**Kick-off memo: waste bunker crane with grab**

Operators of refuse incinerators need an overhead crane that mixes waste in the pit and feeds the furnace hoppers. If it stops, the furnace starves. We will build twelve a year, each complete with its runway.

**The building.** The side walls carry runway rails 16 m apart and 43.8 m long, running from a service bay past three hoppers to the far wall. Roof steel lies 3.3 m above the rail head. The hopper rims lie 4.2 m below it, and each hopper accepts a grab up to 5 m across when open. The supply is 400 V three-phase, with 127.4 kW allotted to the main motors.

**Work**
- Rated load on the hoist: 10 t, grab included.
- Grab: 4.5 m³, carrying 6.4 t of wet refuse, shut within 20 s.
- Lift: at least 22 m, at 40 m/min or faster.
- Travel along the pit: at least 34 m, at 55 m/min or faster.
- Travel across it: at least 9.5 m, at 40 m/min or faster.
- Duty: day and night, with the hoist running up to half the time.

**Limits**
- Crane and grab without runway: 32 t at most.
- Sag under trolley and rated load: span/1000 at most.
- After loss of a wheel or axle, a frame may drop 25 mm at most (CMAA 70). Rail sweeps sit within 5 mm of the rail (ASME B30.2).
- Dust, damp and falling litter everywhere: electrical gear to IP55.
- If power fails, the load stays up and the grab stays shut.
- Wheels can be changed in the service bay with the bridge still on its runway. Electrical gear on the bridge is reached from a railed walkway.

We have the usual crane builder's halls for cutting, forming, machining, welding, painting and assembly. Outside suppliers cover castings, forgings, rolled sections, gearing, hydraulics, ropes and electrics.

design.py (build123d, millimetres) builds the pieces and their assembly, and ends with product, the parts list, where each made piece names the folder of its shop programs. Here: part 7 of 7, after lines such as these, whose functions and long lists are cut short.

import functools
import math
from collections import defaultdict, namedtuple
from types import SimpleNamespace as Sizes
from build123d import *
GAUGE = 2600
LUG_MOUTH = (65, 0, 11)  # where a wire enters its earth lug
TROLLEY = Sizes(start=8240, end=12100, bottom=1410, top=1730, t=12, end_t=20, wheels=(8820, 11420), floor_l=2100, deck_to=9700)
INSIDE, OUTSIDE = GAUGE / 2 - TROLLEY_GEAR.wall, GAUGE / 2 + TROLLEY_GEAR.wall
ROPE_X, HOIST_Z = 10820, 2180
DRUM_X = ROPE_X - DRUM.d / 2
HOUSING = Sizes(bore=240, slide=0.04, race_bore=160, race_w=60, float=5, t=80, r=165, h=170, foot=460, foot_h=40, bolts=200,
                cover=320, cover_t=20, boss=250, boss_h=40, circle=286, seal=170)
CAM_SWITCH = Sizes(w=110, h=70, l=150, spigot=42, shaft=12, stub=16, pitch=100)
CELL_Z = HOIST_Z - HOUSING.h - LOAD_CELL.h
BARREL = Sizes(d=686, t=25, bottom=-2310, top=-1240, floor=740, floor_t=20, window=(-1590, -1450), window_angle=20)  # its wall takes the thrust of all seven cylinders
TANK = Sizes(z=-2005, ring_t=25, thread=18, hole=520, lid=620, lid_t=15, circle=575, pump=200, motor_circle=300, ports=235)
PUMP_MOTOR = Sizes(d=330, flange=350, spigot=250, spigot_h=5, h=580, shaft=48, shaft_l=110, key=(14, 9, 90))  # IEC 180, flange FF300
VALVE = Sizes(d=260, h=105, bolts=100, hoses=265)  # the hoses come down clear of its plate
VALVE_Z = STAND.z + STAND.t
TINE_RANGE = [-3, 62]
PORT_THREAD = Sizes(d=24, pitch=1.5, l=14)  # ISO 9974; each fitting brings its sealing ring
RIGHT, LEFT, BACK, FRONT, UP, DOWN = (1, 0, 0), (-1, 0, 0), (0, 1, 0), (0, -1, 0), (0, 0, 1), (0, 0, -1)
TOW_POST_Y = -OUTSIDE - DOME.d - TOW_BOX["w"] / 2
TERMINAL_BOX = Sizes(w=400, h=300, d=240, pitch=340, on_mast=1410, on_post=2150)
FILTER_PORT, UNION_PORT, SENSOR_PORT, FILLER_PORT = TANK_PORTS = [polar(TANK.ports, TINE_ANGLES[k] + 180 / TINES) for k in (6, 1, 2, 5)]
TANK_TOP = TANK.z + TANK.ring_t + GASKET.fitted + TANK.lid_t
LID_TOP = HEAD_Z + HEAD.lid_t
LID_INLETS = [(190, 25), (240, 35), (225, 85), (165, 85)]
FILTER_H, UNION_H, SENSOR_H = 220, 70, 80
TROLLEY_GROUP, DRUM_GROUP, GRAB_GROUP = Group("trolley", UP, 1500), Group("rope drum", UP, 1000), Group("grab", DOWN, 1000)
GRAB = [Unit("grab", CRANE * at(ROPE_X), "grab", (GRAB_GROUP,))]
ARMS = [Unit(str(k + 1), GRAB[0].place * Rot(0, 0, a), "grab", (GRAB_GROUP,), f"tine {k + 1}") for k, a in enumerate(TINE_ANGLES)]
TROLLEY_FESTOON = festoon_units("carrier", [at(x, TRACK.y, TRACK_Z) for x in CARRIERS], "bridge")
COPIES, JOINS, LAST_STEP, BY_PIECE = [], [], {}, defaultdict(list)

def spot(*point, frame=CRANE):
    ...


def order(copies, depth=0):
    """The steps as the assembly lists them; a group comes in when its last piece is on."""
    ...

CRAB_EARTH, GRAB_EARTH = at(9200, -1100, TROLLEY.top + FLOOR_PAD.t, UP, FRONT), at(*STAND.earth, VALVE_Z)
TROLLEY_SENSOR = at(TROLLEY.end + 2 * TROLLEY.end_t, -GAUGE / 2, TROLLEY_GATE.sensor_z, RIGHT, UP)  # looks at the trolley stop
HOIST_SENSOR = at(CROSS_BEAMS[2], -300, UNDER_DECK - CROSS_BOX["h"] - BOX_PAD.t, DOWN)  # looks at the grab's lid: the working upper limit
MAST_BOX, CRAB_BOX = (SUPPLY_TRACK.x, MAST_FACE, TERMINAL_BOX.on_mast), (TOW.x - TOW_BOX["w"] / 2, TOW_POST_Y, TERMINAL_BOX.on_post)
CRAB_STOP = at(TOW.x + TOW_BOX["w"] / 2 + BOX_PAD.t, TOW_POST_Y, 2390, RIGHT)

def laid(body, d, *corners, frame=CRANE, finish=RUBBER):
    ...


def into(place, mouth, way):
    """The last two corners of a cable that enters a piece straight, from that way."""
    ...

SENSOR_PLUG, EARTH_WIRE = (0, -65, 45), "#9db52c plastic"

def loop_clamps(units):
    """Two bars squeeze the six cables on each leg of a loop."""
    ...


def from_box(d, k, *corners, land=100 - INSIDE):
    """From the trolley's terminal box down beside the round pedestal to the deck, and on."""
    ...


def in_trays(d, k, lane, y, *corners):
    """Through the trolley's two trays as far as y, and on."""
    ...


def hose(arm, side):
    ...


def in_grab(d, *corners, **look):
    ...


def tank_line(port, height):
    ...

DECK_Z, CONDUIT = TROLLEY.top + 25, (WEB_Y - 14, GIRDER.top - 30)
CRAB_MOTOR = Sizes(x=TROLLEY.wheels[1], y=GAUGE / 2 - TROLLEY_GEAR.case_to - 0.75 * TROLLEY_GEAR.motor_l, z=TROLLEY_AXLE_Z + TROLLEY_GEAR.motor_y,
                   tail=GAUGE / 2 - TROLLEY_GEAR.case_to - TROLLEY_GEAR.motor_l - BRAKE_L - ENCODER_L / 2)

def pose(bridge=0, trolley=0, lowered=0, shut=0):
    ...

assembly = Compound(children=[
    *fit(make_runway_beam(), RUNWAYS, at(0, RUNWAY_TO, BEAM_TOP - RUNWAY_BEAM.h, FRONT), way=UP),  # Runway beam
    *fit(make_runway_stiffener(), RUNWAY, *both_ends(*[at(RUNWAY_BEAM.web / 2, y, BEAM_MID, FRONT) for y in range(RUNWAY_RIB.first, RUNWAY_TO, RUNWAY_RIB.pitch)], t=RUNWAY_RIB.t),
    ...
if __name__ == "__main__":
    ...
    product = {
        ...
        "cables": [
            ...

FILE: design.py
            from_box(9, 4, (9800, -INSIDE - 15, TROLLEY.top + 6), (12100, -INSIDE - 15, TROLLEY.top + 6), (12185, -1175, DECK_Z), *into(TROLLEY_SENSOR, SENSOR_PLUG, FRONT), land=-INSIDE - 15),
            in_trays(9, 4.5, 20, -300, (None, -230, 1740), (11320, -175, 1740), (11320, -175, 1360), *into(HOIST_SENSOR, SENSOR_PLUG, FRONT)),
            laid("trolley", 9, (10120, -1700, CRAB_BOX[2] - TERMINAL_BOX.h / 2), (10120, -1700, 1950), (DRUM_X, -1680, 1950), (DRUM_X, -1680, HOIST_Z),
                 (DRUM_X, -(GAUGE + HOUSING.t) / 2 - HOUSING.boss_h - CAM_SWITCH.l, HOIST_Z)),
            laid("trolley", 9, (10150, -1730, CRAB_BOX[2] - TERMINAL_BOX.h / 2), (10150, -1730, 1950), (10387, -1730, 1950), (10387, TOW_POST_Y, 2150), *into(CRAB_STOP, (0, -55, 40), FRONT)),
            laid("trolley", 16, (CRAB_BOX[0] - TERMINAL_BOX.d, -1750, 2030), (9830, -1750, 2030), (9830, -1750, DECK_Z), (9200, -1400, DECK_Z + 10), *into(CRAB_EARTH, LUG_MOUTH, RIGHT), finish=EARTH_WIRE),
            *[from_box(8, 5 + (side > 0), *[(None, y, DECK_Z)] * (side > 0), (9900, y, DECK_Z), (10100, y, CELL_Z + 60), (DRUM_X - HOUSING.foot / 2, y, CELL_Z + 60), land=-abs(y))
              for side, y in ((-1, -1265), (1, 1265))],
            *[in_trays(16, 7.5 + side / 2, 52 + 10 * side, y := side * CRAB_MOTOR.y, (None, y, CRAB_MOTOR.z + 140), (CRAB_MOTOR.x - 47, y, CRAB_MOTOR.z + 140)) for side in (-1, 1)],
            *[in_trays(9, 9 + 0.3 * side, 86 + 6 * side, y := side * CRAB_MOTOR.tail, (None, y, CRAB_MOTOR.z), (CRAB_MOTOR.x - 29, y, CRAB_MOTOR.z)) for side in (-1, 1)],
            in_grab(20, (*LID_INLETS[1], LID_TOP), (*LID_INLETS[1], TANK_TOP + 550), (PUMP_MOTOR.d / 2 - 4, LID_INLETS[1][1], TANK_TOP + 550)),
            in_grab(9, (*LID_INLETS[0], LID_TOP), (*LID_INLETS[0], VALVE_Z + 25), (*[v * VALVE.d / 2 / math.hypot(*LID_INLETS[0]) for v in LID_INLETS[0]], VALVE_Z + 25)),
            in_grab(8, (*LID_INLETS[2], LID_TOP), (*LID_INLETS[2], TANK_TOP + 300), (*SENSOR_PORT, TANK_TOP + SENSOR_H)),
            in_grab(8, (*LID_INLETS[3], LID_TOP), (*LID_INLETS[3], VALVE_Z + 60), *into(GRAB_EARTH, LUG_MOUTH, RIGHT), finish=EARTH_WIRE),
            # Oil: tank, strainer, pump, union, valve block, both sides of the seven cylinders, filter, tank. Hoses are listed as cables
            in_grab(24, (*[v * 75 / TANK.ports for v in UNION_PORT], TANK_TOP - 180), (*UNION_PORT, TANK_TOP - 180), (*UNION_PORT, TANK_TOP - PORT_THREAD.l)),
            tank_line(UNION_PORT, UNION_H),
            tank_line(FILTER_PORT, FILTER_H),
            *[hose(arm, side) for arm in ARMS for side in (-1, 1)],
            *loop_clamps(TROLLEY_FESTOON),
        ],
        "order": order(COPIES),  # the maker welds and paints each frame whole before anything is bolted to it
        "show": [
            {"move": pose(lowered=3000), "seconds": 1.2},
            {"move": pose(lowered=3000, shut=TINE_RANGE[1]), "seconds": 1.2},
            {"move": pose(shut=TINE_RANGE[1]), "seconds": 1.2},
            {"move": pose(bridge=13000, trolley=-7000, shut=TINE_RANGE[1]), "seconds": 2},
            {"move": pose(bridge=13000, trolley=-7000), "seconds": 1},
            {"move": pose(), "seconds": 1.4},
        ],
        "stands": False,
        "digs": [c.name for c in COPIES if GRAB_GROUP in c.groups],
        "mounted": ["Runway beam-1", "Runway beam-2", "Supply track-1"],  # the building's walls and roof hold these
        "spec": {
            "grams": 60_200_000,
            "volts": 400,
            "watts": 127_400,
            # Through the tank, from the return pipe to the strainer; the pressure side lies in hoses and bought units
            "flows": [{"of": "oil", "bar": 0.7, "in": spot(*FILTER_PORT, TANK.z, frame=GRAB[0].place), "out": spot(80, 0, BARREL.bottom + 50, frame=GRAB[0].place), "bore": 20}],
        },
    }
